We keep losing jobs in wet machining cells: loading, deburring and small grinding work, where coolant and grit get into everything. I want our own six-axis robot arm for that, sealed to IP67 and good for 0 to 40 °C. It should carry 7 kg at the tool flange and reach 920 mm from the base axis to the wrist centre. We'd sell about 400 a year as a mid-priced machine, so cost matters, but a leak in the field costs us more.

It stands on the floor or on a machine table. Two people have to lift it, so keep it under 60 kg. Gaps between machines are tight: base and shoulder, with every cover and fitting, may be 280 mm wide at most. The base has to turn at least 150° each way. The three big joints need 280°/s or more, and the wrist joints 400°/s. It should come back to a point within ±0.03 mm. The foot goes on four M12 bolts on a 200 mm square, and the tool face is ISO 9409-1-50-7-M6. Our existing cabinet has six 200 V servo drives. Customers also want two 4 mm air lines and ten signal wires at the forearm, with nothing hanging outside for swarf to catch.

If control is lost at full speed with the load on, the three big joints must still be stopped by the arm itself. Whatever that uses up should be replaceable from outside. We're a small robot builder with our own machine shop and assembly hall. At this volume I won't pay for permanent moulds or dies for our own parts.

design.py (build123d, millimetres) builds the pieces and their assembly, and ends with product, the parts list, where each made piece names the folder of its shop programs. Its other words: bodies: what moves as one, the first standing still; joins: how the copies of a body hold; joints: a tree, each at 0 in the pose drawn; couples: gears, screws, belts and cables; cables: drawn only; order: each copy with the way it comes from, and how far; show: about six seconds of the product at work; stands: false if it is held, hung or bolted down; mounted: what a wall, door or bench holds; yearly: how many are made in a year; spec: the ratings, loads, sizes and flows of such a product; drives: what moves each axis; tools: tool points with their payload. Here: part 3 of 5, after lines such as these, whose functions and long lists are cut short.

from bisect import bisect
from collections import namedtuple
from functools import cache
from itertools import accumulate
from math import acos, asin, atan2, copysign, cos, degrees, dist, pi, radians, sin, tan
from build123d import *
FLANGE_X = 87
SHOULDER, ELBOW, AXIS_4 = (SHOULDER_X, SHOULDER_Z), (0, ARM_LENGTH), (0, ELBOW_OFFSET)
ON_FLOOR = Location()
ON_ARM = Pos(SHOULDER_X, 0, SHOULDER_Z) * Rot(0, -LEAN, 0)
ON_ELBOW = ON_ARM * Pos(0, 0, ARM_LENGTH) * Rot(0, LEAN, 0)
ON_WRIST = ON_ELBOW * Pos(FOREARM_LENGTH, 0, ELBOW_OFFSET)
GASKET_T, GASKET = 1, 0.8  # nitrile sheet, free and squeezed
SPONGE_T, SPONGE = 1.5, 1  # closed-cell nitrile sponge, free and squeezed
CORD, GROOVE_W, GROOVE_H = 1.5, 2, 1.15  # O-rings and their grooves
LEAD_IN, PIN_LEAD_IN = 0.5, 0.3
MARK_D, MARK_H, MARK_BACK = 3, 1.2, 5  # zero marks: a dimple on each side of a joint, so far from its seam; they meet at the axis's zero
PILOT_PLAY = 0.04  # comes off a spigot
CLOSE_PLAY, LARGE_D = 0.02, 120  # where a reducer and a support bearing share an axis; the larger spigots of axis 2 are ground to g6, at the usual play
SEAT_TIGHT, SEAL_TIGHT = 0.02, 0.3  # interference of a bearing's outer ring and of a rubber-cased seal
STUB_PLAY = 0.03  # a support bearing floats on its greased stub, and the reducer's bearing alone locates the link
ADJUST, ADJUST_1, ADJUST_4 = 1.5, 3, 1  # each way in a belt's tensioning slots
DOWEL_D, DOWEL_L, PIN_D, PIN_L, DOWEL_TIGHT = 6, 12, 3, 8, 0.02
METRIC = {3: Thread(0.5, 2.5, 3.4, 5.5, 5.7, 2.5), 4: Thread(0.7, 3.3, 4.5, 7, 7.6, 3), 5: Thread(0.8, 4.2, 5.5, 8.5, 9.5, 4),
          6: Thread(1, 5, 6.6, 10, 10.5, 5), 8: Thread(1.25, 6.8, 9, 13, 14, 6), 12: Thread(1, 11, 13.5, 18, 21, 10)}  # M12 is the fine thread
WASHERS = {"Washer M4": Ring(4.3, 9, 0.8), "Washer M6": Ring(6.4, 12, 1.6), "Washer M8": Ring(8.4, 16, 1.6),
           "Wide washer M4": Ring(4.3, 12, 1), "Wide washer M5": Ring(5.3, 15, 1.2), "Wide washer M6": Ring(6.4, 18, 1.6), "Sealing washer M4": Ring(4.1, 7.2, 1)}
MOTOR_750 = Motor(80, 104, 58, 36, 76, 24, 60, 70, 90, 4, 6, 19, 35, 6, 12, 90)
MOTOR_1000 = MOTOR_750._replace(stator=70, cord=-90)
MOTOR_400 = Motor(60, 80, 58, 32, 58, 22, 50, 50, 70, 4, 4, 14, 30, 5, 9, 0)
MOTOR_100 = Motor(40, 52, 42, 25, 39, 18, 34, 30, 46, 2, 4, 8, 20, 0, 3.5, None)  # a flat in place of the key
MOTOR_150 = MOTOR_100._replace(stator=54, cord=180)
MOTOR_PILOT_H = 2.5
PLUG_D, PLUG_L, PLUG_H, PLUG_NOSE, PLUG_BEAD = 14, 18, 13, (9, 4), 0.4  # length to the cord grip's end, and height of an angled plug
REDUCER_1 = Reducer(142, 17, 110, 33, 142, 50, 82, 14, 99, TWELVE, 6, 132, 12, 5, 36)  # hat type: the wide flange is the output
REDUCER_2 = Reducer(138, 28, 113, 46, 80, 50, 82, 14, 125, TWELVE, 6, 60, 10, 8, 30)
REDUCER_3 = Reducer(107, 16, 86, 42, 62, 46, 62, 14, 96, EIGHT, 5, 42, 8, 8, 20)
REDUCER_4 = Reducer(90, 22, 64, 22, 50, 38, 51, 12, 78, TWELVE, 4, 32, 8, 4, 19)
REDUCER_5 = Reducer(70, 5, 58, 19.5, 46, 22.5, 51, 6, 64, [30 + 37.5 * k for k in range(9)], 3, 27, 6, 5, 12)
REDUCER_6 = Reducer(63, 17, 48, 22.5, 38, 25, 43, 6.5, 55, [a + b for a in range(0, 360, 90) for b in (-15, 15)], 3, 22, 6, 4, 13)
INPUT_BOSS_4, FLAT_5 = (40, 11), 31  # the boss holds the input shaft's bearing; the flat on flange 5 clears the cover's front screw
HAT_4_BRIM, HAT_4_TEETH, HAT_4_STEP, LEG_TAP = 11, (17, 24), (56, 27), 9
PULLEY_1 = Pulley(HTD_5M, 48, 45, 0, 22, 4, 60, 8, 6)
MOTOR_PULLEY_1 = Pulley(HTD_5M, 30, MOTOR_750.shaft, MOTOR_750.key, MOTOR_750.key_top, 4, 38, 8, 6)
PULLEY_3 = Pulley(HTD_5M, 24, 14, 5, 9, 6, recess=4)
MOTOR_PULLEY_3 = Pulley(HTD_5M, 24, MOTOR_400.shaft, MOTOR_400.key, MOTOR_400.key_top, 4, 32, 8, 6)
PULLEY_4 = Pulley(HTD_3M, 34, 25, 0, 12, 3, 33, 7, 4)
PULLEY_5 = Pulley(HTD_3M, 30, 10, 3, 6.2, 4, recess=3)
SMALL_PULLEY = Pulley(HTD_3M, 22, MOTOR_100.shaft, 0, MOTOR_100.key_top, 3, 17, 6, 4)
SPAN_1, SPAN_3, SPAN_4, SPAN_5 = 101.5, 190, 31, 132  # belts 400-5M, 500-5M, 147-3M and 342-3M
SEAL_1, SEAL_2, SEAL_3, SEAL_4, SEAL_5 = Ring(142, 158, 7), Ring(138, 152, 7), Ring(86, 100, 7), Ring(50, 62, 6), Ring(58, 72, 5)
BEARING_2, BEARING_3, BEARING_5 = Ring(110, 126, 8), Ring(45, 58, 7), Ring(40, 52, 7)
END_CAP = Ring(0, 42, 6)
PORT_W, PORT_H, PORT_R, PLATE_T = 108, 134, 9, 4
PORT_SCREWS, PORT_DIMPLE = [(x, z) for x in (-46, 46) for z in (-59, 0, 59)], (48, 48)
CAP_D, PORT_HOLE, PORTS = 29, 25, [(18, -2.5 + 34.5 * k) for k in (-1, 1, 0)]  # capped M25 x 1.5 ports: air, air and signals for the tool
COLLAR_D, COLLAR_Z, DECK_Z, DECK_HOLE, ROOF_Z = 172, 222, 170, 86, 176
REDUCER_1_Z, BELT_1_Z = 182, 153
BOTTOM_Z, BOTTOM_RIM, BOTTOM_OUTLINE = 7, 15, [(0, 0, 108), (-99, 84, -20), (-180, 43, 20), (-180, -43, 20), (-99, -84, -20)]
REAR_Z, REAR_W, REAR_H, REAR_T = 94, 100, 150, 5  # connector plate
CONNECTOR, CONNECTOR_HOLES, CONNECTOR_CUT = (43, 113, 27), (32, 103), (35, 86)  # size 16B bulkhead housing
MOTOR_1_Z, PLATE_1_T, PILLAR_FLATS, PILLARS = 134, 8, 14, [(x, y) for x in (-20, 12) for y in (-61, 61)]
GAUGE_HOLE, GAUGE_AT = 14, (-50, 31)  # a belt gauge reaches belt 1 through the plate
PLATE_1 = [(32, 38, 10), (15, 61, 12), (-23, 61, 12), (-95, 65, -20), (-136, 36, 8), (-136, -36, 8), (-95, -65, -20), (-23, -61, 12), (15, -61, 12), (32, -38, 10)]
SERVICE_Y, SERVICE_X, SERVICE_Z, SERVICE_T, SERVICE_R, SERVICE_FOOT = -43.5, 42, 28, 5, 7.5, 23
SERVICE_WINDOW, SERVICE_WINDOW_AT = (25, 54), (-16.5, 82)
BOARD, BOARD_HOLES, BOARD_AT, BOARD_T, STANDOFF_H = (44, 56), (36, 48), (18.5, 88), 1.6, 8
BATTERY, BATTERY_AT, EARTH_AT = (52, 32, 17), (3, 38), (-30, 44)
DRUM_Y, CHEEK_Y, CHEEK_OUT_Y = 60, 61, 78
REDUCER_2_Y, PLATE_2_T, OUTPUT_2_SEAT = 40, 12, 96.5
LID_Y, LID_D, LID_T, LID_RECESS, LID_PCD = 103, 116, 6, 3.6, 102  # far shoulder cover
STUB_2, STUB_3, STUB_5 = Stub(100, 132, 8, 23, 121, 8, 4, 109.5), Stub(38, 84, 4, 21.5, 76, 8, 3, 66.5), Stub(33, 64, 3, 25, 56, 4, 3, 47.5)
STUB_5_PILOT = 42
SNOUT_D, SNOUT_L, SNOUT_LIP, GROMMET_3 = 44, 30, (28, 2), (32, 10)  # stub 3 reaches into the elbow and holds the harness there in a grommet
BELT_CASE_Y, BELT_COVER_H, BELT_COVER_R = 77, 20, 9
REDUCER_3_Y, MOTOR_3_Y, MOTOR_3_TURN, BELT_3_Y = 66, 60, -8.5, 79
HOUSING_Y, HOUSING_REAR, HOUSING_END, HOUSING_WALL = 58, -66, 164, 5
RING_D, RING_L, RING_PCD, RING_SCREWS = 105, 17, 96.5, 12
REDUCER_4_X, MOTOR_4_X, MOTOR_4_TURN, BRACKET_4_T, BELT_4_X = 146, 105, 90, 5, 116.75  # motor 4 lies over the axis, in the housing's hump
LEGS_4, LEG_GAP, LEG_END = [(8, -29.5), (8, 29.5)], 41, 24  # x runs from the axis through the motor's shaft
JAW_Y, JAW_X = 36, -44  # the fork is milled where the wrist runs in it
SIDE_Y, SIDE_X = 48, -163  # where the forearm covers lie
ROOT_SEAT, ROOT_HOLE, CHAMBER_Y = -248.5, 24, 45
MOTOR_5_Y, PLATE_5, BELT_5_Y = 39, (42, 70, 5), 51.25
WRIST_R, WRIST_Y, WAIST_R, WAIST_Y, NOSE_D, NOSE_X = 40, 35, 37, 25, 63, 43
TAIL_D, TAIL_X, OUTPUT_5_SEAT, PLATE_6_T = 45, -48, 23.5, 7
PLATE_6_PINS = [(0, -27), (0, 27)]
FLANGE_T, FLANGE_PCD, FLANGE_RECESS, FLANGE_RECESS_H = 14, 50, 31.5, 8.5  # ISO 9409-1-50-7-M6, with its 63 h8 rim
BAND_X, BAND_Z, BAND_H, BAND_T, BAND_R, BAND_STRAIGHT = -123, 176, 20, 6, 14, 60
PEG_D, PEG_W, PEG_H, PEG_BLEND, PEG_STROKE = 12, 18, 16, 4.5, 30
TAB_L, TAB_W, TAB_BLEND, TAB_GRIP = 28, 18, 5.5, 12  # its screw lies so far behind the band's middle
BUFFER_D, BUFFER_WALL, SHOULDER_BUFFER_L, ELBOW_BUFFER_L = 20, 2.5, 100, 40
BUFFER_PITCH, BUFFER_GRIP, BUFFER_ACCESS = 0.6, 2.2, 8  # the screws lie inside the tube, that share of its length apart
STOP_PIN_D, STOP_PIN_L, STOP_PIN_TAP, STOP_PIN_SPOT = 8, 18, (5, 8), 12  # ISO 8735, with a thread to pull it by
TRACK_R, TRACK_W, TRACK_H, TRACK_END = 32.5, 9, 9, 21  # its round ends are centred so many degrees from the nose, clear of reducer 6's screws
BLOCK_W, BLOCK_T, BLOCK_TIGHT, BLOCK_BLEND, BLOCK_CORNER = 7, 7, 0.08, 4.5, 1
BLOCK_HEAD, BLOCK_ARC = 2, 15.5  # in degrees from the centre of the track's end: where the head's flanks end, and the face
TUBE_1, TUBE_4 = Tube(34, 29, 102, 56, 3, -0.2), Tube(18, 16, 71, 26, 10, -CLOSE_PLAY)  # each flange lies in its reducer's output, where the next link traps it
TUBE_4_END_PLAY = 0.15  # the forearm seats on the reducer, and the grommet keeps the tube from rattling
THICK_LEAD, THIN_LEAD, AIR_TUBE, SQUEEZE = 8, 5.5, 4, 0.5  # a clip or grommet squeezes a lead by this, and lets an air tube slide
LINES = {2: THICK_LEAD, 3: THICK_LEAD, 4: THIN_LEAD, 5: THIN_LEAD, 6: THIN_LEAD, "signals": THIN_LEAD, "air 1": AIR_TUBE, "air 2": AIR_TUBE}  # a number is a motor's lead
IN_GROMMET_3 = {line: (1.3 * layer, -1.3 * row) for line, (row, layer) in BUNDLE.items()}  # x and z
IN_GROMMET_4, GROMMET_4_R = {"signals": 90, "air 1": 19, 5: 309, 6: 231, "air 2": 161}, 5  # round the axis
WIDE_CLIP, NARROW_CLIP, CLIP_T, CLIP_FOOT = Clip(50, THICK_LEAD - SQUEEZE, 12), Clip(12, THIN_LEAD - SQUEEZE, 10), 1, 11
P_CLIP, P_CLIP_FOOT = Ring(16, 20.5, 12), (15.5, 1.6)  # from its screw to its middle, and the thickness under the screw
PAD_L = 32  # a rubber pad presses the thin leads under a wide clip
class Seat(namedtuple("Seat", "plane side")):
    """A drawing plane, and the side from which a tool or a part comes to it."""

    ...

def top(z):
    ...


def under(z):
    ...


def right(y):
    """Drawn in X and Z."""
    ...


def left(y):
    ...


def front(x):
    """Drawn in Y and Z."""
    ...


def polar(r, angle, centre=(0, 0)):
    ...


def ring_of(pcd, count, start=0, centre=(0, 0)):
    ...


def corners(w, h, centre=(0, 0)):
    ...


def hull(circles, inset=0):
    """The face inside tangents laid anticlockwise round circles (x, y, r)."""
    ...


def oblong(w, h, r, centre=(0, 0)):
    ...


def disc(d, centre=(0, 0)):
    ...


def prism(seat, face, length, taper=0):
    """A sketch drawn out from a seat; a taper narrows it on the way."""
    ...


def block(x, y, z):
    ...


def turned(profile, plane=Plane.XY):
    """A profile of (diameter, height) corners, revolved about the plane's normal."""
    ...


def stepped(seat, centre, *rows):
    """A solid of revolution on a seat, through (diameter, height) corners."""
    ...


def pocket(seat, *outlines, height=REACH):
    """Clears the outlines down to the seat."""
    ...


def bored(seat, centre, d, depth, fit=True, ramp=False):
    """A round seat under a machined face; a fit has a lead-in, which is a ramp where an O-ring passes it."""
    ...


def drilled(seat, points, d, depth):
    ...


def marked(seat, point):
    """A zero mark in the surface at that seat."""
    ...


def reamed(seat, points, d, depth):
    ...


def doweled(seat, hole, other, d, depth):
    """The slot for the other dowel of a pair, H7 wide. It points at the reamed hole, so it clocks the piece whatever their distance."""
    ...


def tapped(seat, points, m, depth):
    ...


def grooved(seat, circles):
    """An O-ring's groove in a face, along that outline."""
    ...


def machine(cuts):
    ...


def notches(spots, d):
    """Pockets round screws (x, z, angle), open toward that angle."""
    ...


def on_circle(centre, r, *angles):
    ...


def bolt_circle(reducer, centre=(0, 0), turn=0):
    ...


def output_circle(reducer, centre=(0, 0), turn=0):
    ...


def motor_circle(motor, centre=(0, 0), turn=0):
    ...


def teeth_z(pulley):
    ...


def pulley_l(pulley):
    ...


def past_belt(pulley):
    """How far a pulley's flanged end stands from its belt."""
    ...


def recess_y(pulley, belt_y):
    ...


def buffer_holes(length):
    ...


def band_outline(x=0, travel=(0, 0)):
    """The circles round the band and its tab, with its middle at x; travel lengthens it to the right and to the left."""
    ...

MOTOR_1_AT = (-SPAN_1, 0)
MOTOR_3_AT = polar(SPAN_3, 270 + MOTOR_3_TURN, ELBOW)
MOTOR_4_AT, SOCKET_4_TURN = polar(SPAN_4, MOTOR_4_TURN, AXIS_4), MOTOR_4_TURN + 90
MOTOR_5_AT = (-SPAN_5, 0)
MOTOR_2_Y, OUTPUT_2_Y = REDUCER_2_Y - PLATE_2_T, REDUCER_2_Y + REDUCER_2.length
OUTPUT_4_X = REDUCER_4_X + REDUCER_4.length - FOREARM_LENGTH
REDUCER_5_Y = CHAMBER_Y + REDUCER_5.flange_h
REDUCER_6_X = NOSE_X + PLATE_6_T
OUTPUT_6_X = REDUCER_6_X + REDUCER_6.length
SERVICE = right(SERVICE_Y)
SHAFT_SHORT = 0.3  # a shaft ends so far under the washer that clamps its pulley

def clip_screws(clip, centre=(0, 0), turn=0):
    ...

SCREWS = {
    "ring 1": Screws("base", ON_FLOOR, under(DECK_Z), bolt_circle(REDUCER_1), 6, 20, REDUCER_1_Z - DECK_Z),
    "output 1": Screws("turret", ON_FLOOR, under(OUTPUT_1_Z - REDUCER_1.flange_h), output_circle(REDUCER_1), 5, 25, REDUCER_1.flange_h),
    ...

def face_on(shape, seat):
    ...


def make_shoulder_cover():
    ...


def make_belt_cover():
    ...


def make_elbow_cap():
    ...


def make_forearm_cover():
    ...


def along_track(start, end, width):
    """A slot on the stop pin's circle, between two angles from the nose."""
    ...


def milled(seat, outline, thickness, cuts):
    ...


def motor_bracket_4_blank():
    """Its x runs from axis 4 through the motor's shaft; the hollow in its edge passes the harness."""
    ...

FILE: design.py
def motor_bracket_4_cuts():
    """The wide holes in its legs let it slide to tension the belt."""
    deck, feet = top(BRACKET_4_T), top(REDUCER_4_X - MOTOR_4_X)
    height = REDUCER_4_X - MOTOR_4_X - BRACKET_4_T + 1
    return [
        pocket(deck, oblong(50, 110, 11, (LEG_END + 25, 0)), oblong(80, LEG_GAP, 11, (SPAN_4 / 2, 0)), height=height),
        bored(deck, (SPAN_4, 0), MOTOR_150.pilot, BRACKET_4_T + 1),
        drilled(deck, motor_circle(MOTOR_150, (SPAN_4, 0), SOCKET_4_TURN - MOTOR_4_TURN), METRIC[4].clear, BRACKET_4_T + 0.5),
        drilled(feet, LEGS_4, SCREWS["bracket 4"].m + 2 * ADJUST_4, height + BRACKET_4_T - 0.5),
    ]


def make_motor_bracket_4():
    return milled(*motor_bracket_4_blank(), motor_bracket_4_cuts())


def motor_plate_5_blank():
    return left(MOTOR_5_Y), oblong(*PLATE_5[:2], 5, MOTOR_5_AT), PLATE_5[2]


def motor_plate_5_cuts():
    seat = SCREWS["plate 5"].seat
    return [bored(seat, MOTOR_5_AT, MOTOR_100.pilot, PLATE_5[2] + 1), pocket(left(MOTOR_5_Y - 0.5), *SCREWS["plate 5"].slots(0), height=6), SCREWS["motor 5"].holes()]


def make_motor_plate_5():
    return milled(*motor_plate_5_blank(), motor_plate_5_cuts())


def stop_buffer_blank():
    return top(0), hull(band_outline()), BAND_H


def peg_outline():
    return [(BAND_R - PEG_D / 2, side * (PEG_W - PEG_D) / 2, PEG_D / 2) for side in (-1, 1)]


def stop_buffer_cuts():
    """The slot that leaves the band passes round the foot of the peg."""
    r, tab = BAND_R - BAND_T, [(-TAB_L, 0)]
    root_x, root_y = r - PEG_BLEND, PEG_W / 2 + PEG_BLEND
    inside = [(0, -BAND_STRAIGHT / 2, r), (root_x, -root_y, PEG_BLEND), *[(x, y, -peg) for x, y, peg in peg_outline()], (root_x, root_y, PEG_BLEND), (0, BAND_STRAIGHT / 2, r)]
    return [
        pocket(top(-0.5), hull(inside), height=BAND_H + 0.5),
        pocket(top(TAB_GRIP), disc(METRIC[8].head + 1, *tab), height=BAND_H - TAB_GRIP),
        drilled(top(TAB_GRIP), tab, METRIC[8].clear, TAB_GRIP + 0.5),
    ]


def make_stop_buffer():
    with BuildPart() as part:
        add(prism(*stop_buffer_blank()))
        add(prism(top(BAND_H), hull(peg_outline()), PEG_H))
        machine(stop_buffer_cuts())
    return part.part


def buffer_cuts(length):
    """Each screw goes in through the upper wall, and bears on a spot face in the lower one."""
    seat, holes = top(BUFFER_GRIP), buffer_holes(length)
    return [pocket(seat, *[disc(BUFFER_ACCESS, p) for p in holes], height=BUFFER_D - BUFFER_GRIP), drilled(seat, holes, METRIC[4].clear, BUFFER_GRIP + 0.5)]


def buffer_blank(length):
    """A tube along X, lying on z = 0."""
    centre = (0, BUFFER_D / 2)
    return front(-length / 2), (disc(BUFFER_D, centre) - disc(BUFFER_D - 2 * BUFFER_WALL, centre)).face(), length


def make_shoulder_buffer():
    return milled(*buffer_blank(SHOULDER_BUFFER_L), buffer_cuts(SHOULDER_BUFFER_L))


def make_elbow_buffer():
    return milled(*buffer_blank(ELBOW_BUFFER_L), buffer_cuts(ELBOW_BUFFER_L))


def wrist_buffer_blank():
    """Its head is pressed into the track's end, and its slimmer shank has room to swell."""
    with BuildSketch() as outline:
        Circle(TRACK_R + BLOCK_W / 2)
        Circle(TRACK_R - BLOCK_W / 2, mode=Mode.SUBTRACT)
        Polygon((0, 0), (WRIST_R, 0), polar(WRIST_R, BLOCK_ARC), align=None, mode=Mode.INTERSECT)
        add(along_track(0, BLOCK_HEAD, TRACK_W + BLOCK_TIGHT))
        fillet(outline.vertices().sort_by(Axis.Y)[-4:-2], BLOCK_BLEND)
        fillet(outline.vertices().sort_by(Axis.Y)[-2:], BLOCK_CORNER)
    return top(0), outline.face(), BLOCK_T


def make_wrist_buffer():
    return milled(*wrist_buffer_blank(), [])


# ================================================================ turned pieces
# A profile is its outside and its bore, each from z = 0 up, as (diameter, z).
def lathe_piece(profile, cuts=()):
    outside, bore = profile
    with BuildPart() as part:
        with BuildSketch(Plane.XZ):
            Polygon(*[(d / 2, z) for d, z in outside + bore[::-1]], align=None)
        revolve(axis=Axis.Z)
        machine(cuts)
    return part.part


def shaft(*steps, c=LEAD_IN):
    """Steps (diameter, end) as corners, each proud edge broken by c; a negative c gives a bore."""
    out, z = [], 0
    for k, (d, end) in enumerate(steps):
        before, after = (0 <= j < len(steps) and (steps[j][0] - d) * c > 0 for j in (k - 1, k + 1))
        out += [(d, z)] if before else [(d - 2 * c, z), (d, z + abs(c))]
        out += [(d, end)] if after else [(d, end - abs(c)), (d - 2 * c, end)]
        z = end
    return out


def bore(*steps, c=LEAD_IN):
    return shaft(*steps, c=-c)


def counterbored(z, points, m, depth, play=1):
    """Holes right through from a face at z, for heads sunk by depth."""
    return [pocket(top(z - depth), *[disc(METRIC[m].head + play, p) for p in points], height=depth + 2), drilled(top(z - depth), points, METRIC[m].clear, z - depth + 0.5)]


def motor_plate_2_profile():
    """Its bore centres the motor from one side and the reducer's input cover from the other."""
    return shaft((REDUCER_2.flange - 0.4, PLATE_2_T)), bore((MOTOR_1000.pilot, PLATE_2_T))


def motor_plate_2_cuts():
    return [*counterbored(PLATE_2_T, motor_circle(MOTOR_1000), 6, PLATE_2_T - SCREWS["motor 2"].grip), drilled(top(PLATE_2_T), bolt_circle(REDUCER_2), METRIC[6].clear, PLATE_2_T + 0.5)]


def make_motor_plate_2():
    return lathe_piece(motor_plate_2_profile(), motor_plate_2_cuts())


def motor_plate_6_profile():
    return shaft((NOSE_D, PLATE_6_T), c=0.3), bore((MOTOR_100.pilot, PLATE_6_T), c=0.3)


def motor_plate_6_cuts():
    return [*counterbored(PLATE_6_T, motor_circle(MOTOR_100), 4, PLATE_6_T - SCREWS["motor 6"].grip), drilled(top(PLATE_6_T), bolt_circle(REDUCER_6), METRIC[3].clear, PLATE_6_T + 0.5),
            reamed(top(PLATE_6_T), PLATE_6_PINS[:1], PIN_D, PLATE_6_T + 0.5), doweled(top(PLATE_6_T), *PLATE_6_PINS, PIN_D, PLATE_6_T + 0.5)]


def make_motor_plate_6():
    return lathe_piece(motor_plate_6_profile(), motor_plate_6_cuts())


def close_spigot(d):
    return d - (PILOT_PLAY if d > LARGE_D else CLOSE_PLAY)


def stub_profile(stub, bearing, *pilot):
    return shaft((close_spigot(stub.flange), stub.flange_t), *pilot, (bearing.bore - STUB_PLAY, stub.length)), bore((stub.bore, stub.length), c=1)


def shoulder_stub_profile():
    return stub_profile(STUB_2, BEARING_2)


def shoulder_stub_cuts():
    return counterbored(STUB_2.flange_t, ring_of(STUB_2.pcd, STUB_2.count), STUB_2.screw, STUB_2.flange_t - SCREWS["stub 2"].grip)


def make_shoulder_stub():
    return lathe_piece(shoulder_stub_profile(), shoulder_stub_cuts())


def elbow_stub_profile():
    length = SNOUT_L + STUB_3.length
    outside = shaft((SNOUT_D, SNOUT_L), (close_spigot(STUB_3.flange), SNOUT_L + STUB_3.flange_t), (BEARING_3.bore - STUB_PLAY, length))
    return outside, bore(SNOUT_LIP, (GROMMET_3[0], SNOUT_LIP[1] + GROMMET_3[1] + 1), (STUB_3.bore, length), c=0.8)


def elbow_stub_cuts():
    return [drilled(under(SNOUT_L), ring_of(STUB_3.pcd, STUB_3.count), METRIC[STUB_3.screw].clear, STUB_3.flange_t + 0.5)]


def make_elbow_stub():
    return lathe_piece(elbow_stub_profile(), elbow_stub_cuts())


def wrist_stub_profile():
    return stub_profile(STUB_5, BEARING_5, (close_spigot(STUB_5_PILOT), STUB_5.flange_t + CHAMBER_Y - JAW_Y))


def wrist_stub_cuts():
    return [drilled(under(0), ring_of(STUB_5.pcd, STUB_5.count, 45), METRIC[STUB_5.screw].clear, STUB_5.flange_t + 0.5)]


def make_wrist_stub():
    return lathe_piece(wrist_stub_profile(), wrist_stub_cuts())


# The flange of reducer 4 centres both the carrier ring and the housing, and seals to each with an O-ring inside the ring's wet screws.
RING_RECESS, RING_CORD = REDUCER_4_X + REDUCER_4.flange_h - HOUSING_END, REDUCER_4.flange - 3.5


def carrier_ring_profile():
    steps = (REDUCER_4.flange, RING_RECESS), (REDUCER_4.body + 2, RING_RECESS + 1), (HAT_4_STEP[0] + 2, RING_L - SEAL_4.width), (SEAL_4.od, RING_L)
    return shaft((RING_D, RING_L), c=0.3), bore(*steps, c=0.3)


def carrier_ring_cuts():
    return [*counterbored(RING_L, ring_of(RING_PCD, RING_SCREWS, 15), 3, RING_L - SCREWS["carrier"].grip, play=0.5),
            tapped(under(RING_RECESS), bolt_circle(REDUCER_4), 4, 8.5),
            marked(front(RING_D / 2), (0, RING_L - MARK_BACK))]  # axis 4


def make_carrier_ring():
    return lathe_piece(carrier_ring_profile(), carrier_ring_cuts())


LID_CORD = REDUCER_2.out + 9


def shoulder_lid_profile():
    return [(LID_D - 1, 0), (LID_D, 0.5), (LID_D, 3), (LID_D - 4, 4.5), (LID_D - 40, LID_T)], [(REDUCER_2.out, 0), (REDUCER_2.out - 2, 1), (REDUCER_2.out - 2, LID_RECESS), (0, LID_RECESS), (0, LID_T)]


def shoulder_lid_cuts():
    points = ring_of(LID_PCD, 4, 45)
    return [grooved(under(0), [(0, 0, LID_CORD / 2)]), drilled(under(0), points, METRIC[4].clear, 3.5), pocket(top(3), *notches(on_circle((0, 0), LID_PCD / 2, 45, 135, 225, 315), 9), height=4)]


def make_shoulder_lid():
    return lathe_piece(shoulder_lid_profile(), shoulder_lid_cuts())


def tool_flange_profile():
    pilot, floor = OUTPUT_6_X - FLANGE_X + FLANGE_T, FLANGE_T - FLANGE_RECESS_H
    return shaft((NOSE_D - 0.02, FLANGE_T), c=0.8), [*bore((REDUCER_6.out, pilot), c=0.3)[:2], (REDUCER_6.out, pilot), (0, pilot), (0, floor), (FLANGE_RECESS, floor), *bore((FLANGE_RECESS, FLANGE_T))[2:]]


def tool_flange_cuts():
    holes = ring_of(FLANGE_PCD, 8, 90)
    return [drilled(top(FLANGE_T - FLANGE_RECESS_H), output_circle(REDUCER_6), METRIC[4].clear, 4), reamed(top(FLANGE_T), holes[:1], 6, 7), tapped(top(FLANGE_T), holes[1:], 6, 9),
            marked(left(NOSE_D / 2), (0, MARK_BACK - 1.5))]  # axis 6


def make_tool_flange():
    return lathe_piece(tool_flange_profile(), tool_flange_cuts())


def tube_profile(tube):
    return shaft((tube.flange + tube.fit, tube.flange_t), (tube.od, tube.length), c=0.3), bore((tube.bore, tube.length), c=0.4)


def guide_tube_1_profile():
    return tube_profile(TUBE_1)


def make_guide_tube_1():
    return lathe_piece(guide_tube_1_profile())


def guide_tube_4_profile():
    return tube_profile(TUBE_4)


def make_guide_tube_4():
    return lathe_piece(guide_tube_4_profile())


# ---------------------------------------------------------------- pulleys: hub, flange, then the teeth
def tip_d(pulley):
    return round(pulley.teeth * pulley.belt.pitch / pi - 2 * pulley.belt.pitch_line, 2)


def flange_d(pulley):
    return round(tip_d(pulley) + 2 * pulley.belt.rim)


def groove_centres(pulley):
    """An HTD groove on the x axis is a round bottom between two tip radii: their centres."""
    belt, tip = pulley.belt, tip_d(pulley) / 2
    bottom, crest = tip - belt.groove_h + belt.groove_r, tip - belt.tip_r + 0.02
    angle = degrees(acos((bottom ** 2 + crest ** 2 - (belt.groove_r + belt.tip_r) ** 2) / (2 * bottom * crest)))
    return (bottom, 0), polar(crest, angle)


def groove_face(pulley):
    belt, (bottom, crest) = pulley.belt, groove_centres(pulley)
    out, back = degrees(atan2(crest[1], crest[0])), degrees(atan2(-crest[1], bottom[0] - crest[0]))
    flank = [polar(belt.tip_r, angle, crest) for angle in (out, (out + back) / 2, back)]
    other, mouth = [(x, -y) for x, y in flank], (tip_d(pulley) / 2 + 1, 0)
    return Face(Wire([Edge.make_three_point_arc(*flank), Edge.make_three_point_arc(flank[2], (bottom[0] - belt.groove_r, 0), other[2]),
                      Edge.make_three_point_arc(*other[::-1]), Edge.make_line(other[0], mouth), Edge.make_line(mouth, flank[0])]))


def pulley_profile(pulley):
    hub = [(pulley.hub_d, pulley.hub_l)] if pulley.hub_l else []
    recess = [(WASHERS[f"Wide washer M{pulley.screw}"].od + 2, pulley.recess)] if pulley.recess else []
    outside = shaft(*hub, (flange_d(pulley), teeth_z(pulley)), (tip_d(pulley), pulley_l(pulley)), c=0.3)
    return outside, bore(*recess, (pulley.bore, pulley_l(pulley)), c=0.3)


def pulley_piece(pulley):
    with BuildPart() as part:
        add(lathe_piece(pulley_profile(pulley)))
        with BuildSketch(Plane.XY.offset(teeth_z(pulley))):
            with PolarLocations(0, pulley.teeth):
                add(groove_face(pulley))
        extrude(amount=pulley.belt.face, dir=(0, 0, 1), mode=Mode.SUBTRACT)
        if pulley.key:
            add(block((0, pulley.key_top + 0.3), (-pulley.key / 2, pulley.key / 2), (0, pulley_l(pulley))), mode=Mode.SUBTRACT)
        for angle in (0, 90) if pulley.hub_l else ():
            with Locations(Rot(0, 0, angle) * Pos(0, 0, pulley.hub_l / 2) * Rot(0, 90, 0)):
                Cylinder(pulley.screw / 2, pulley.hub_d, align=(Align.CENTER, Align.CENTER, Align.MIN), mode=Mode.SUBTRACT)
    return part.part


def make_reducer_pulley_1():
    return pulley_piece(PULLEY_1)


def make_motor_pulley_1():
    return pulley_piece(MOTOR_PULLEY_1)

def make_reducer_pulley_3():
    return pulley_piece(PULLEY_3)


def make_pulley_3():
    return pulley_piece(MOTOR_PULLEY_3)


def make_reducer_pulley_4():
    return pulley_piece(PULLEY_4)


def make_reducer_pulley_5():
    return pulley_piece(PULLEY_5)


def make_small_pulley():
    return pulley_piece(SMALL_PULLEY)


# ================================================================ sheet pieces, drawn flat
def sheet(outline, thickness, *holes):
    with BuildPart() as part:
        with BuildSketch():
            add(outline)
            add(list(holes), mode=Mode.SUBTRACT)
        extrude(amount=thickness)
    return part.part


def holes_for(group):
    return [disc(METRIC[SCREWS[group].m].clear, p) for p in SCREWS[group].points]


def make_bottom_plate():
    return sheet(hull(BOTTOM_OUTLINE), PLATE_T, *holes_for("bottom plate"))


def port_plate_blank():
    return sheet(oblong(PORT_W, PORT_H, PORT_R), PLATE_T, *holes_for("port plate"), *[disc(PORT_HOLE + 0.4, p) for p in PORTS])


def port_plate_cuts():
    return [marked(top(PLATE_T), PORT_DIMPLE)]


def make_port_plate():
    with BuildPart() as part:
        add(port_plate_blank())
        machine(port_plate_cuts())
    return part.part


def connector_plate_taps():
    return [(4, SCREWS["connector"].points)]


def make_connector_plate():
    taps = [disc(m, p) for m, points in connector_plate_taps() for p in points]
    return sheet(oblong(REAR_W, REAR_H, 8), REAR_T, *holes_for("rear plate"), oblong(*CONNECTOR_CUT, 2), *taps)


def motor_plate_1_taps():
    return [(4, [EARTH_AT, *SCREWS["service"].points])]


def make_motor_plate_1():
    taps = [disc(m, p) for m, points in motor_plate_1_taps() for p in points]
    return sheet(hull(PLATE_1), PLATE_1_T, disc(TUBE_1.od + 2 * ADJUST_1 + 2), disc(MOTOR_750.pilot + 0.3, MOTOR_1_AT), disc(GAUGE_HOLE, GAUGE_AT),
                 *holes_for("motor 1"), *SCREWS["plate 1"].slots(0, ADJUST_1), *taps)


def gasket_under(cover, rim, thickness=GASKET_T):
    """A gasket with the outline of the cover's rim."""
    with BuildPart() as part:
        extrude(rim.plane.to_local_coords(face_on(cover, rim)), amount=thickness, dir=(0, 0, 1))
    return part.part


def make_shoulder_gasket():
    return gasket_under(make_shoulder_cover(), right(-CHEEK_OUT_Y - SPONGE), SPONGE_T)


def make_belt_gasket():
    return gasket_under(make_belt_cover(), right(BELT_CASE_Y + GASKET))


def make_cap_gasket():
    return gasket_under(make_elbow_cap(), front(HOUSING_REAR - GASKET))


def make_forearm_gasket():
    return gasket_under(make_forearm_cover(), right(SIDE_Y + GASKET))


def clip_piece(clip):
    """A saddle that squeezes the leads against the face it is screwed to."""
    t, x, high = CLIP_T, clip.span / 2, clip.height
    end = clip_screws(clip)[0][0] + CLIP_FOOT / 2
    with BuildPart() as part:
        with BuildSketch(Plane.XZ) as side:
            Polygon((0, high), (x, high), (x, 0), (end, 0), (end, t), (x + t, t), (x + t, high + t), (0, high + t), align=None)
            for corner, r in (((x, 0), 2 * t), ((x + t, t), t), ((x, high), t), ((x + t, high + t), 2 * t)):
                fillet(side.vertices().sort_by_distance(corner)[0], r)
        extrude(amount=clip.width / 2, both=True)
        mirror(about=Plane.YZ)
        with Locations(*clip_screws(clip)):
            Cylinder(METRIC[4].clear / 2, 4 * t, mode=Mode.SUBTRACT)
    return part.part


def service_bracket_taps():
    return [(3, SCREWS["board"].points + SCREWS["battery"].points), (4, SCREWS["clip 1"].points)]


def make_service_bracket():
    """An angle that hangs under motor plate 1; the harness passes through its window."""
    t, back, foot = SERVICE_T, SERVICE_Y + SERVICE_T, MOTOR_1_Z - SERVICE_T
    with BuildPart() as part:
        with BuildSketch(Plane.YZ) as side:
            Polygon((SERVICE_Y, SERVICE_Z), (back, SERVICE_Z), (back, foot), (SERVICE_Y + SERVICE_FOOT, foot), (SERVICE_Y + SERVICE_FOOT, MOTOR_1_Z), (SERVICE_Y, MOTOR_1_Z), align=None)
            for corner, r in (((back, foot), SERVICE_R), ((SERVICE_Y, MOTOR_1_Z), SERVICE_R + t)):
                fillet(side.vertices().sort_by_distance(corner)[0], r)
        extrude(amount=SERVICE_X, both=True)
        openings = [oblong(*SERVICE_WINDOW, 5, SERVICE_WINDOW_AT), *[disc(m, p) for m, points in service_bracket_taps() for p in points]]
        add([prism(SERVICE.back, face, t) for face in openings] + [prism(top(foot), face, t) for face in holes_for("service")], mode=Mode.SUBTRACT)
    return part.part


def make_wide_clip():
    return clip_piece(WIDE_CLIP)


def make_narrow_clip():
    return clip_piece(NARROW_CLIP)


def make_battery_board():
    """The bare board, without its sockets, diodes, resistor and capacitor."""
    return sheet(oblong(*BOARD, 2), BOARD_T, *[disc(3.2, p) for p in corners(*BOARD_HOLES)])


# ================================================================ bought parts
def revolved(profile, holes=()):
    with BuildPart() as part:
        with BuildSketch(Plane.XZ):
            Polygon(*[(d / 2, z) for d, z in profile], align=None)
        revolve(axis=Axis.Z)
        for points, d, z0, z1 in holes:
            add([stepped(top(0), p, (d, z0), (d, z1)) for p in points], mode=Mode.SUBTRACT)
    return part.part


def inside_threads(m, points, z0, z1):
    return [{"male": False, "d": m, "pitch": METRIC[m].pitch, "from": [*p, z0], "to": [*p, z1]} for p in points]


# ---------------------------------------------------------------- servo motors: the face at z = 0, the shaft up
def motor_tap(motor):
    return 2 * motor.screw + 1


def socket_z(motor):
    """The socket lies at the front of the encoder; on the smallest frame at the front of the brake, where the wrist stub's bore shows it."""
    return -motor.stator - motor.brake * (motor.frame > 40) - PLUG_D / 2 - 0.5


def socket_face(motor):
    """The frame of the plug: z out of the socket, x toward an angled plug's lead."""
    turn = radians(motor.cord or 0)
    return Plane((min(motor.frame / 2, motor.encoder_d / 2 + 5), 0, socket_z(motor)), (0, sin(turn), cos(turn)), (1, 0, 0))


def plug_nose(play=0):
    """A shroud with a bead that latches it and a flat that keys it."""
    d, depth = PLUG_NOSE[0] + play, PLUG_NOSE[1] + play
    nose = stepped(under(0), (0, 0), (d, 0), (d, 1.2), (d + 2 * PLUG_BEAD, 1.8), (d + 2 * PLUG_BEAD, 2.2), (d - 2 * PLUG_BEAD, depth))
    return nose - block((-d, 1 - d / 2), (-d, d), (-depth, 0))


def make_plug(angled):
    """Its contacts, its release sleeve and the nut of its cord grip aren't drawn."""
    d, depth = PLUG_NOSE
    with BuildPart() as part:
        if angled:
            add(stepped(top(0), (0, 0), (PLUG_D, 0), (PLUG_D, PLUG_H - 1), (PLUG_D - 2, PLUG_H)))
            add(stepped(front(0), (0, PLUG_H / 2), (PLUG_H - 2.4, 0), (PLUG_H - 2.4, PLUG_L)))
        else:
            add(stepped(top(0), (0, 0), (PLUG_D, 0), (PLUG_D, PLUG_L - 5), (THIN_LEAD + 3, PLUG_L)))
        add(plug_nose())
        add(stepped(under(0), (0, 0), (d - 3.6, 0), (d - 3.6, depth)), mode=Mode.SUBTRACT)
    return part.part


def make_stator(motor):
    room, d = motor.frame * 0.55, motor.shaft + 0.1
    with BuildPart() as part:
        with BuildSketch():
            Rectangle(motor.frame, motor.frame)
            Circle(motor.corner / 2, mode=Mode.INTERSECT)
        extrude(amount=-motor.stator)
        add(stepped(top(0), (0, 0), (motor.pilot - PILOT_PLAY, 0), (motor.pilot - PILOT_PLAY, MOTOR_PILOT_H)))
        add(stepped(top(0), (0, 0), (d, -motor.stator), (d, 7 - motor.stator), (room, 7 - motor.stator), (room, -10), (d, -10), (d, MOTOR_PILOT_H)), mode=Mode.SUBTRACT)
        add([stepped(top(0), p, (motor.screw, 0), (motor.screw, -motor_tap(motor))) for p in motor_circle(motor)], mode=Mode.SUBTRACT)
    return part.part


def make_rotor(motor):
    d, magnet, plate = motor.shaft - 0.01, motor.frame * 0.55 - 1, -motor.stator - motor.brake / 2
    end = -motor.stator - motor.brake - motor.encoder / 2
    with BuildPart() as part:
        add(stepped(top(0), (0, 0), (motor.encoder_d - 10, end), (motor.encoder_d - 10, end + 1), (d, end + 1), (d, plate - 1.5), (motor.brake_d - 10, plate - 1.5), (motor.brake_d - 10, plate + 1.5),
                    (d, plate + 1.5), (d, 7.1 - motor.stator), (magnet, 7.1 - motor.stator), (magnet, -10.1), (d, -10.1), (d, motor.shaft_l - LEAD_IN), (d - 2 * LEAD_IN, motor.shaft_l)))
        if motor.key:
            add(block((0, motor.key_top), (-motor.key / 2 + 0.01, motor.key / 2 - 0.01), (6, motor.shaft_l - 2)))
        else:
            add(block((motor.key_top, 9), (-9, 9), (4, motor.shaft_l)), mode=Mode.SUBTRACT)
        m = shaft_screw(motor)
        add(stepped(top(motor.shaft_l), (0, 0), (m, 0), (m, -2 * m - 1)), mode=Mode.SUBTRACT)
    return part.part


def shaft_screw(motor):
    return 6 if motor.key else 3


def with_socket(motor, shape, z0, z1):
    if not z0 < socket_z(motor) < z1:
        return shape
    face = socket_face(motor)
    return shape + prism(Seat(face, -1), oblong(PLUG_D, PLUG_D, 1), PLUG_NOSE[1] + 0.5 if motor.frame == 40 else 6.5) - face * plug_nose(0.1)


def make_brake(motor):
    z1, d, wide = -motor.stator, motor.shaft + 0.1, motor.brake_d - 9
    z0, plate = z1 - motor.brake, z1 - motor.brake / 2
    shape = revolved([(d, z0), (motor.brake_d, z0), (motor.brake_d, z1), (d, z1), (d, plate + 1.7), (wide, plate + 1.7), (wide, plate - 1.7), (d, plate - 1.7)])
    return with_socket(motor, shape, z0, z1)


def make_encoder(motor):
    z1, d = -motor.stator - motor.brake, motor.encoder_d
    z0 = z1 - motor.encoder
    return with_socket(motor, revolved([(0, z0), (d - 3, z0), (d, z0 + 1.5), (d, z1), (d - 6, z1), (d - 6, z0 + 6), (0, z0 + 6)]), z0, z1)


# ---------------------------------------------------------------- strain-wave reducers: teeth and rollers
RIM_CORDS = {REDUCER_1.flange: 46.5, REDUCER_2.flange: 8, REDUCER_3.flange: 3, REDUCER_4.flange: 12, REDUCER_5.flange: 10}  # the height of the O-ring round each
# The O-ring in each output face lies inside the screws; on axis 4, which is hollow and has dry heads, outside them.
FACE_CORDS = {REDUCER_2.flange: 39.5, REDUCER_3.flange: 26.5, REDUCER_4.flange: 43, REDUCER_5.flange: 16.5, REDUCER_6.flange: 12.5}


def face_groove(d, z):
    return [(d - GROOVE_W, z), (d - GROOVE_W, z - GROOVE_H), (d + GROOVE_W, z - GROOVE_H), (d + GROOVE_W, z)]


def rim_groove(d, z):
    return [(d, z - GROOVE_W / 2), (d - 2 * GROOVE_H, z - GROOVE_W / 2), (d - 2 * GROOVE_H, z + GROOVE_W / 2), (d, z + GROOVE_W / 2)]


def race(d, r):
    """The vee of a crossed-roller bearing, downward."""
    z, v = r.body_h - r.race / 2, r.race / 4
    return [(d, z + v), (d + 2 * v, z), (d, z - v)]


def out_tap(r):
    return min(r.race + r.length - r.body_h, 2 * r.out_screw + 2)


def tooth_zone(r):
    return r.body_h * 0.12, r.body_h * 0.42


def shoulder_d(pulley):
    return pulley.bore + 4


def make_rigid_ring(r, shaft_d, boss=(), tap=0):
    """Circular spline with the outer ring of the output bearing and the input cover. Bearings and seal of a belted input shaft aren't drawn."""
    z0, z1 = tooth_zone(r)
    flange, body, cord = r.flange if r is REDUCER_6 else close_spigot(r.flange), close_spigot(r.body), RIM_CORDS.get(r.flange)
    profile = [(r.cup + 0.1, z0 - 0.2), (shaft_d + 0.1, z0 - 0.2), (shaft_d + 0.1, 0), *boss, (flange, 0), *(rim_groove(flange, cord) if cord and cord < r.flange_h else []), (flange, r.flange_h), (body, r.flange_h),
               *(rim_groove(body, cord) if cord and cord > r.flange_h else []), (body, r.body_h - LEAD_IN), (body - 2 * LEAD_IN, r.body_h), (r.out + 0.1, r.body_h), *race(r.out + 0.1, r),
               (r.out + 0.1, r.body_h - r.race), (max(r.cup, r.out) + 2, r.body_h - r.race), (max(r.cup, r.out) + 2, z1), (r.cup + 0.1, z1)]
    with BuildPart() as part:
        add(revolved(profile, [(bolt_circle(r), r.screw if tap else METRIC[r.screw].clear, 0, tap or r.flange_h)]))
        if r is REDUCER_5:
            add(block((FLAT_5, r.flange), (-r.flange, r.flange), (0, r.flange_h)), mode=Mode.SUBTRACT)
        if r is REDUCER_6:
            machine([marked(right(-r.flange / 2), (0, r.flange_h - 3))])  # axis 6
    return part.part


def make_flanged_ring(r, motor, seal):
    """For a motor in line: a boss on the input cover centres in the motor plate, and holds the seal that keeps the grease from the motor."""
    pilot, z = motor.pilot - PILOT_PLAY, -seal.width
    return make_rigid_ring(r, seal.bore, [(seal.od, 0), (seal.od, z), (pilot - 0.6, z), (pilot, z + 0.3), (pilot, 0)])


def make_flexspline(r):
    """The toothed cup with the inner ring of the output bearing."""
    floor, out, z0 = r.body_h - r.race - 0.1, close_spigot(r.out), tooth_zone(r)[0]
    centre = [(r.centre, r.length - 2.5), (7, r.length - 2.5), (7, r.length)] if r is REDUCER_6 else [(r.centre, r.length)]
    profile = [*centre, *face_groove(FACE_CORDS[r.flange], r.length), (out - 0.6, r.length), (out, r.length - 0.3), *race(out, r), (out, floor), (r.cup, floor), (r.cup, z0), (r.cup - 1.4, z0), (r.cup - 1.4, floor - 0.8), (r.centre, floor - 0.8)]
    return revolved(profile, [(output_circle(r), r.out_screw, r.length - out_tap(r), r.length)])


def cam(r):
    z0, z1 = tooth_zone(r)
    return [(r.cup - 1.5, z0), (r.cup - 1.5, z1)]


def make_hub_generator(r, motor, face, seal):
    """A wave generator keyed on the motor's shaft, whose face lies so far behind the reducer."""
    (d, z0), (_, z1) = cam(r)
    end, hub, screw = motor.shaft_l - face, r.centre - 1, METRIC[shaft_screw(motor)]
    floor = end + (3 if motor.key else 2)
    tail = -seal.width
    shape = revolved([(motor.shaft, tail), (seal.bore, tail), (seal.bore, z0), (d, z0), (d, z1), (hub, z1), (hub, floor), (screw.clear, floor), (screw.clear, end), (motor.shaft, end)])
    if motor.key:
        return shape - block((0, motor.key_top + 0.3), (-motor.key / 2, motor.key / 2), (tail, end))
    return shape + block((motor.key_top + 0.02, motor.shaft / 2 + 1), (-2.5, 2.5), (z0, end))


def with_flat(shape, pulley, tip, start):
    """Gives an input shaft the flat for its pulley's set screw, from its tip to start."""
    return shape - block((pulley.key_top, 40), (-20, 20), (tip, start))


def shaft_tip(pulley, belt_y, face_y):
    return face_y - recess_y(pulley, belt_y) + SHAFT_SHORT


def make_shaft_generator(r, pulley, tip):
    """A wave generator with an input shaft: shoulder, key and a tapped end."""
    (d, z0), (_, z1) = cam(r)
    rod, m, seat = pulley.bore - 0.01, pulley.screw, tip - SHAFT_SHORT - pulley.recess + pulley_l(pulley)
    shape = revolved([(m, tip), (rod - 0.6, tip), (rod, tip + 0.3), (rod, seat), (shoulder_d(pulley), seat), (shoulder_d(pulley), z0), (d, z0), (d, z1), (0, z1), (0, tip + 2 * m), (m, tip + 2 * m)])
    return shape + block((rod / 2 - 1.5, pulley.key_top), (-pulley.key / 2 + 0.01, pulley.key / 2 - 0.01), (tip + 0.5, seat))


def make_hat_ring():
    """Reducer 1 stands on its circular spline, which carries the inner ring of the bearing."""
    r, rod, top_z = REDUCER_1, PULLEY_1.bore + 0.1, REDUCER_1.length - 6
    body = r.body - PILOT_PLAY
    profile = [(rod, 0), (body - 1, 0), (body, 0.5), (body, top_z - 8), (body + 6, top_z - 5), (body, top_z - 2), (body, top_z), (r.cup + 2, top_z), (r.cup + 2, 20), (r.cup + 0.1, 20), (r.cup + 0.1, 6), (rod, 6)]
    return revolved(profile, [(bolt_circle(r), r.screw, 0, 11)])


def make_hat_flexspline():
    r, top_z = REDUCER_1, REDUCER_1.length - 5.9
    flange, body, z = r.flange - PILOT_PLAY, r.body + 0.1, r.length - r.flange_h
    profile = [(r.centre, r.length - TUBE_1.flange_t), (TUBE_1.flange, r.length - TUBE_1.flange_t), (TUBE_1.flange, r.length), (flange - 1, r.length), (flange, r.length - 0.5),
               *rim_groove(flange, RIM_CORDS[r.flange])[::-1], (flange, z + 0.5), (flange - 1, z), (body, z), (body, top_z - 8.1), (body + 6, top_z - 5.1), (body, top_z - 2.1), (body, top_z),
               (r.cup, top_z), (r.cup, 6.2), (r.cup - 1.4, 6.2), (r.cup - 1.4, top_z), (r.centre, top_z)]
    return revolved(profile, [(output_circle(r), METRIC[r.out_screw].clear, z, r.length)])


def make_hat_generator():
    r, rod, tip = REDUCER_1, PULLEY_1.bore - 0.01, BELT_1_Z - 1 - REDUCER_1_Z
    profile = [(r.centre, tip), (rod - 1, tip), (rod, tip + 0.5), (rod, 6.2), (r.cup - 1.5, 6.2), (r.cup - 1.5, 20), (rod, 20), (rod, r.length - 6.1), (r.centre, r.length - 6.1)]
    return with_flat(revolved(profile), PULLEY_1, tip, -3)


def make_flexspline_4():
    """Reducer 4 is held by its flexspline, which carries the input cover and the outer ring of the bearing."""
    r, rod, (boss, boss_h) = REDUCER_4, PULLEY_4.bore + 0.1, INPUT_BOSS_4
    flange, body, sunk = r.flange - PILOT_PLAY, r.body + 0.1, r.flange_h - SCREWS["ring 4"].grip
    profile = [(rod, -boss_h), (boss, -boss_h), (boss, 0), (flange - 1, 0), (flange, 0.5), *rim_groove(flange, RIM_CORDS[r.flange]), (flange, r.flange_h - 0.3), (flange - 0.6, r.flange_h),
               *face_groove(RING_CORD, r.flange_h)[::-1], (body, r.flange_h), *race(body, r), (body, HAT_4_BRIM),
               (r.cup, HAT_4_BRIM), (r.cup, HAT_4_TEETH[1]), (r.cup - 1.4, HAT_4_TEETH[1]), (r.cup - 1.4, HAT_4_BRIM - 1), (rod, HAT_4_BRIM - 1)]
    return revolved(profile, [(bolt_circle(r), METRIC[r.screw].clear, 0, r.flange_h), (bolt_circle(r), METRIC[r.screw].head + 0.5, 0, sunk), (LEGS_4, 5, 0, LEG_TAP)])


def make_circular_spline_4():
    """It carries the inner ring of the bearing, and turns the forearm."""
    r, (z0, z1), seat = REDUCER_4, HAT_4_TEETH, REDUCER_4.length - TUBE_4.flange_t - TUBE_4_END_PLAY
    out, (step, step_z) = r.out - PILOT_PLAY, HAT_4_STEP
    profile = [(r.centre, z1 + 1), (r.centre, seat), (TUBE_4.flange, seat), (TUBE_4.flange, r.length), *face_groove(FACE_CORDS[r.flange], r.length), (out - 0.6, r.length), (out, r.length - 0.3),
               (out, step_z), (step, step_z), (step, r.body_h), (r.body, r.body_h), *race(r.body, r), (r.body, HAT_4_BRIM + 0.2), (r.cup + 2, HAT_4_BRIM + 0.2), (r.cup + 2, z0), (r.cup + 0.1, z0), (r.cup + 0.1, z1 + 1)]
    return revolved(profile, [(output_circle(r), r.out_screw, r.length - out_tap(r), r.length)])


def make_wave_generator_4():
    r, rod, (z0, z1), tip = REDUCER_4, PULLEY_4.bore - 0.01, HAT_4_TEETH, BELT_4_X - 1 - REDUCER_4_X
    profile = [(r.centre, tip), (rod - 0.6, tip), (rod, tip + 0.3), (rod, z0), (r.cup - 1.5, z0), (r.cup - 1.5, z1), (r.centre, z1)]
    return with_flat(revolved(profile), PULLEY_4, tip, -INPUT_BOSS_4[1] - 2)


# ---------------------------------------------------------------- bearings, seals and belts
def make_bearing_ring(ring, inner):
    """Balls simplified to a bead on the inner ring."""
    pitch, w, ball = (ring.bore + ring.od) / 2, ring.width, (ring.od - ring.bore) / 8
    play = 0 if inner else 0.1
    bead = [(pitch + play + 2 * ball * cos(radians(a)), w / 2 + ball * sin(radians(a))) for a in range(-90, 91, 45)]
    edge, gap = (ring.bore, -1.5) if inner else (ring.od, 1.5)
    return revolved([(edge, 0), (pitch + gap, 0), *bead, (pitch + gap, w), (edge, w)])


def make_lip_seal(ring):
    """Its closed face and dust lip are at z = 0, toward the outside."""
    d, D, w = ring.bore, ring.od + SEAL_TIGHT, ring.width
    return revolved([(d + 0.8, 0), (D, 0), (D, w), (D - 3, w), (D - 3, 1.6), (d + 4, 1.6), (d + 4, w - 0.8), (d + 1, w - 0.8), (d - 0.5, w - 2), (d + 1, w / 3), (d - 0.1, 0.6)])


def make_end_cap():
    D, w = END_CAP.od + SEAL_TIGHT, END_CAP.width
    return revolved([(0, 0), (D, 0), (D, w), (D - 3, w), (D - 3, 1.5), (0, 1.5)])


@cache
def make_o_ring(mean_d):
    with BuildPart() as part:
        Torus(mean_d / 2, CORD / 2)
    return part.part


def make_cord(circles):
    """An O-ring laid in the groove round a window."""
    path = hull(circles).outer_wire()
    with BuildPart() as part:
        with BuildSketch(Plane(path @ 0, z_dir=path % 0)):
            Circle(CORD / 2)
        sweep(path=path)
    return part.part


def make_belt(big, small, distance):
    """The belt's back; its teeth are simplified away."""
    path = [(0, 0, tip_d(big) / 2), (distance, 0, tip_d(small) / 2)]
    return sheet(hull(path, -big.belt.back), big.belt.width, hull(path))


# ---------------------------------------------------------------- fasteners and fittings
def hex_socket(width, z, depth):
    with BuildSketch(Plane.XY.offset(z)) as key:
        RegularPolygon(width / 2, 6, major_radius=False)
    extrude(key.sketch, amount=-depth, mode=Mode.SUBTRACT)


@cache
def make_screw(head, m, length):
    thread, tip = METRIC[m], min(0.12 * m, 0.6)
    shank = [(0, -length), (m - 2 * tip, -length), (m, tip - length), (m, 0)]
    with BuildPart() as part:
        if head == "Screw":
            add(turned([*shank, (thread.head, 0), (thread.head, 0.9 * m), (0.9 * thread.head, m), (0, m)]))
            hex_socket(thread.socket, m, 0.55 * m)
        elif head.lower().endswith("button screw"):
            add(turned([*shank, (thread.button, 0), (thread.button, 0.08 * m), (0.9 * thread.button, 0.22 * m), (0.8 * m, 0.55 * m), (0, 0.55 * m)]))
            hex_socket(0.625 * m, 0.55 * m, 0.33 * m)
        else:
            add(turned([*shank, (0, 0)]))
            hex_socket(m / 2, 0, 0.4 * length)
    return part.part


def make_washer(ring):
    return revolved([(ring.bore, 0), (ring.od, 0), (ring.od, ring.width), (ring.bore, ring.width)])


def make_dowel(d, length):
    c = 0.2 + d / 20
    return revolved([(0, 0), (d - 2 * c, 0), (d, c), (d, length - c), (d - 2 * c, length), (0, length)])


def make_stop_pin():
    with BuildPart() as part:
        add(make_dowel(STOP_PIN_D, STOP_PIN_L))
        machine([tapped(under(0), [(0, 0)], *STOP_PIN_TAP)])
    return part.part


def make_pillar(m, flats, height, stud):
    """A hexagon standoff on z = 0, with its stud below and its tapped hole on top."""
    with BuildPart() as part:
        with BuildSketch():
            RegularPolygon(flats / 2, 6, major_radius=False)
        extrude(amount=height)
        add(stepped(top(0), (0, 0), (m, -stud), (m, 0)))
        add(stepped(top(height), (0, 0), (m, 0), (m, -2 * m)), mode=Mode.SUBTRACT)
    return part.part


PORT_THREAD, PORT_TAIL, OUTLET_THREAD, OUTLET_TAIL = 10, 15, 7, 12  # behind the seat


def make_port(line):
    """A bulkhead fitting that takes a line at its tail; seal, contacts and screwed cap are drawn in one with it."""
    return revolved([(0, 3.5), (CAP_D - 4, 3.5), (CAP_D, 2), (CAP_D, 0), (PORT_HOLE, 0), (PORT_HOLE, -PORT_THREAD), (line + 8, -PORT_THREAD), (line + 8, -PORT_TAIL), (line, -PORT_TAIL), (line, 0), (0, 0)])


def make_outlet(line, cap_h):
    """A screw-in fitting that takes a line at its tail; seal, contacts and screwed cap are drawn in one with it."""
    with BuildPart() as part:
        with BuildSketch():
            RegularPolygon(7, 6, major_radius=False)
        extrude(amount=3)
        add(turned([(0, cap_h), (12, cap_h), (13.5, cap_h - 1), (13.5, 0), (12, 0), (12, -OUTLET_THREAD), (10, -OUTLET_THREAD), (10, -OUTLET_TAIL), (line, -OUTLET_TAIL), (line, 0), (0, 0)]))
    return part.part


def make_lock_nut():
    with BuildPart() as part:
        with BuildSketch():
            RegularPolygon(15, 6, major_radius=False)
            Circle(PORT_HOLE / 2, mode=Mode.SUBTRACT)
        extrude(amount=5)
    return part.part


CONNECTOR_BACK = 14


def make_connector():
    w, h, high = CONNECTOR
    with BuildPart() as part:
        add(sheet(oblong(w, h, 4), 4, *holes_for("connector")))
        add(prism(top(4), oblong(w, h - 20, 5), high - 4))
        add(prism(under(0), oblong(CONNECTOR_CUT[0] - 1, CONNECTOR_CUT[1] - 8, 2), CONNECTOR_BACK))
        add(prism(under(high), oblong(w - 8, h - 30, 2), 12), mode=Mode.SUBTRACT)
        add([stepped(top(high - 12), (x, 9.5 * k), (2.5, 0), (2.5, 9)) for x in (-9, 0, 9) for k in range(-3, 4)])
    return part.part


def make_battery():
    length, w, high = BATTERY
    with BuildPart() as part:
        add(sheet(oblong(length + 16, 10, 4), 2, *[disc(METRIC[3].clear, (x - BATTERY_AT[0], 0)) for x, _ in SCREWS["battery"].points]))
        add(prism(top(0), oblong(length, w, 2), high / 2))
        add([stepped(front(1 - length / 2), (y, high - 7.25), (14.5, 0), (14.5, length - 2)) for y in (-7.5, 7.5)])
    return part.part


def make_clip_pad():
    return sheet(oblong(PAD_L, WIDE_CLIP.width, 0.5), WIDE_CLIP.height - NARROW_CLIP.height)


def make_p_clip():
    """Its steel band and rubber lining are drawn in one."""
    (reach, foot), (d, od, width) = P_CLIP_FOOT, P_CLIP
    with BuildPart() as part:
        with BuildSketch(Plane.XZ):
            with Locations((-width / 2, 0)):
                Rectangle(reach + width / 2, foot, align=Align.MIN)
            with Locations((reach, od / 2)):
                Circle(od / 2)
                Circle(d / 2, mode=Mode.SUBTRACT)
        extrude(amount=width / 2, both=True)
        Cylinder(METRIC[5].clear / 2, 3 * foot, mode=Mode.SUBTRACT)
    return part.part


def grommet_piece(d, thickness, places):
    """It is slit to each hole, so that it closes round lines that are already threaded; the slits aren't drawn."""
    return sheet(disc(d + SEAL_TIGHT), thickness, *[disc(LINES[line] - SQUEEZE * (LINES[line] > AIR_TUBE), at) for line, at in places.items()])


def make_elbow_grommet():
    """It holds the harness on the elbow, between the twist of axis 3 and that of axis 4."""
    return grommet_piece(*GROMMET_3, IN_GROMMET_3)


def make_grommet():
    """It holds the forearm's lines where they leave the guide tube of axis 4."""
    return grommet_piece(ROOT_HOLE, ROOT_SEAT - OUTPUT_4_X, {line: polar(GROMMET_4_R, angle) for line, angle in IN_GROMMET_4.items()})


def make_earth_lug():
    return sheet(hull([(0, 0, 4), (11, 0, 2)]), 1, disc(4.3))


# ================================================================ placing
def on(frame, seat, point=(0, 0), turn=0):
    return frame * seat.at(point, turn).location


def pulley_on(frame, belt_seat, pulley, point=(0, 0), turn=0, flipped=False):
    """The two pulleys of a belt have their flanges on opposite sides."""
    past = past_belt(pulley)
    return on(frame, belt_seat.raised(pulley.belt.width + past).back if flipped else belt_seat.raised(-past), point, turn)


def gasket_on(frame, seat, squeeze=GASKET_T - GASKET):
    return on(frame, seat.raised(-squeeze / 2))


def rim_cord(reducer, d):
    return Pos(0, 0, RIM_CORDS[reducer.flange]) * make_o_ring(d - 2 * GROOVE_H + CORD)


def face_cord(reducer):
    return Pos(0, 0, reducer.length - SUNK) * make_o_ring(FACE_CORDS[reducer.flange])

PILLAR_H = DECK_Z - MOTOR_1_Z - PLATE_1_T
TIP_3, TIP_5 = shaft_tip(PULLEY_3, BELT_3_Y, REDUCER_3_Y), shaft_tip(PULLEY_5, BELT_5_Y, REDUCER_5_Y)
SUNK = GROOVE_H - CORD / 2  # an O-ring's middle lies so far under the face
AT_MOTOR = {1: on(ON_FLOOR, top(MOTOR_1_Z), MOTOR_1_AT), 2: on(ON_ARM, left(MOTOR_2_Y), turn=270), 3: on(ON_ARM, left(MOTOR_3_Y), MOTOR_3_AT, 270),
            4: on(ON_ELBOW, front(MOTOR_4_X), MOTOR_4_AT, SOCKET_4_TURN), 5: on(ON_WRIST, left(MOTOR_5_Y), MOTOR_5_AT, 180), 6: on(ON_WRIST, front(NOSE_X), turn=180)}
SIZES = {1: MOTOR_750, 2: MOTOR_1000, 3: MOTOR_400, 4: MOTOR_150, 5: MOTOR_100, 6: MOTOR_100}
AT_PLUG = {n: AT_MOTOR[n] * socket_face(size).location for n, size in SIZES.items()}
AT_REDUCER = {1: on(ON_FLOOR, top(REDUCER_1_Z)), 2: on(ON_ARM, left(REDUCER_2_Y), turn=270), 3: on(ON_ARM, right(REDUCER_3_Y), ELBOW),
              4: on(ON_ELBOW, front(REDUCER_4_X), AXIS_4, MOTOR_4_TURN), 5: on(ON_WRIST, right(REDUCER_5_Y)), 6: on(ON_WRIST, front(REDUCER_6_X), turn=180)}
AT_OUTPUT_4 = on(ON_ELBOW, front(REDUCER_4_X), AXIS_4)
PULLEYS = {
    "Reducer pulley 1-1": (PULLEY_1, pulley_on(ON_FLOOR, top(BELT_1_Z), PULLEY_1, flipped=True)),
    "Motor pulley 1-1": (MOTOR_PULLEY_1, pulley_on(ON_FLOOR, top(BELT_1_Z), MOTOR_PULLEY_1, MOTOR_1_AT)),
    "Reducer pulley 3-1": (PULLEY_3, pulley_on(ON_ARM, left(BELT_3_Y), PULLEY_3, ELBOW, flipped=True)),
    "Pulley 3-1": (MOTOR_PULLEY_3, pulley_on(ON_ARM, left(BELT_3_Y), MOTOR_PULLEY_3, MOTOR_3_AT, 270)),
    "Reducer pulley 4-1": (PULLEY_4, pulley_on(ON_ELBOW, front(BELT_4_X), PULLEY_4, AXIS_4, MOTOR_4_TURN, flipped=True)),
    "Small pulley-1": (SMALL_PULLEY, pulley_on(ON_ELBOW, front(BELT_4_X), SMALL_PULLEY, MOTOR_4_AT, SOCKET_4_TURN)),
    "Reducer pulley 5-1": (PULLEY_5, pulley_on(ON_WRIST, left(BELT_5_Y), PULLEY_5, flipped=True)),
    "Small pulley-2": (SMALL_PULLEY, pulley_on(ON_WRIST, left(BELT_5_Y), SMALL_PULLEY, MOTOR_5_AT, 180)),
}
# One set screw bears on the key or flat, the other a quarter turn on.
SET_SCREWS = [(name, p.screw, place * Rot(0, 0, angle) * Pos(r + p.screw_l, 0, p.hub_l / 2) * Rot(0, 90, 0))
              for name, (p, place) in PULLEYS.items() if p.hub_l for angle, r in ((0, p.key_top), (90, p.bore / 2))]


def screws(head, m, length):
    return [on(s.frame, s.seat.raised(s.lift), p) * make_screw(head, m, length) for s in SCREWS.values() if (s.head, s.m, s.length) == (head, m, length) for p in s.points]


def washers(kind):
    washer = make_washer(WASHERS[kind])
    return [on(s.frame, s.seat, p) * washer for s in SCREWS.values() if s.washer_kind == kind for p in s.points]
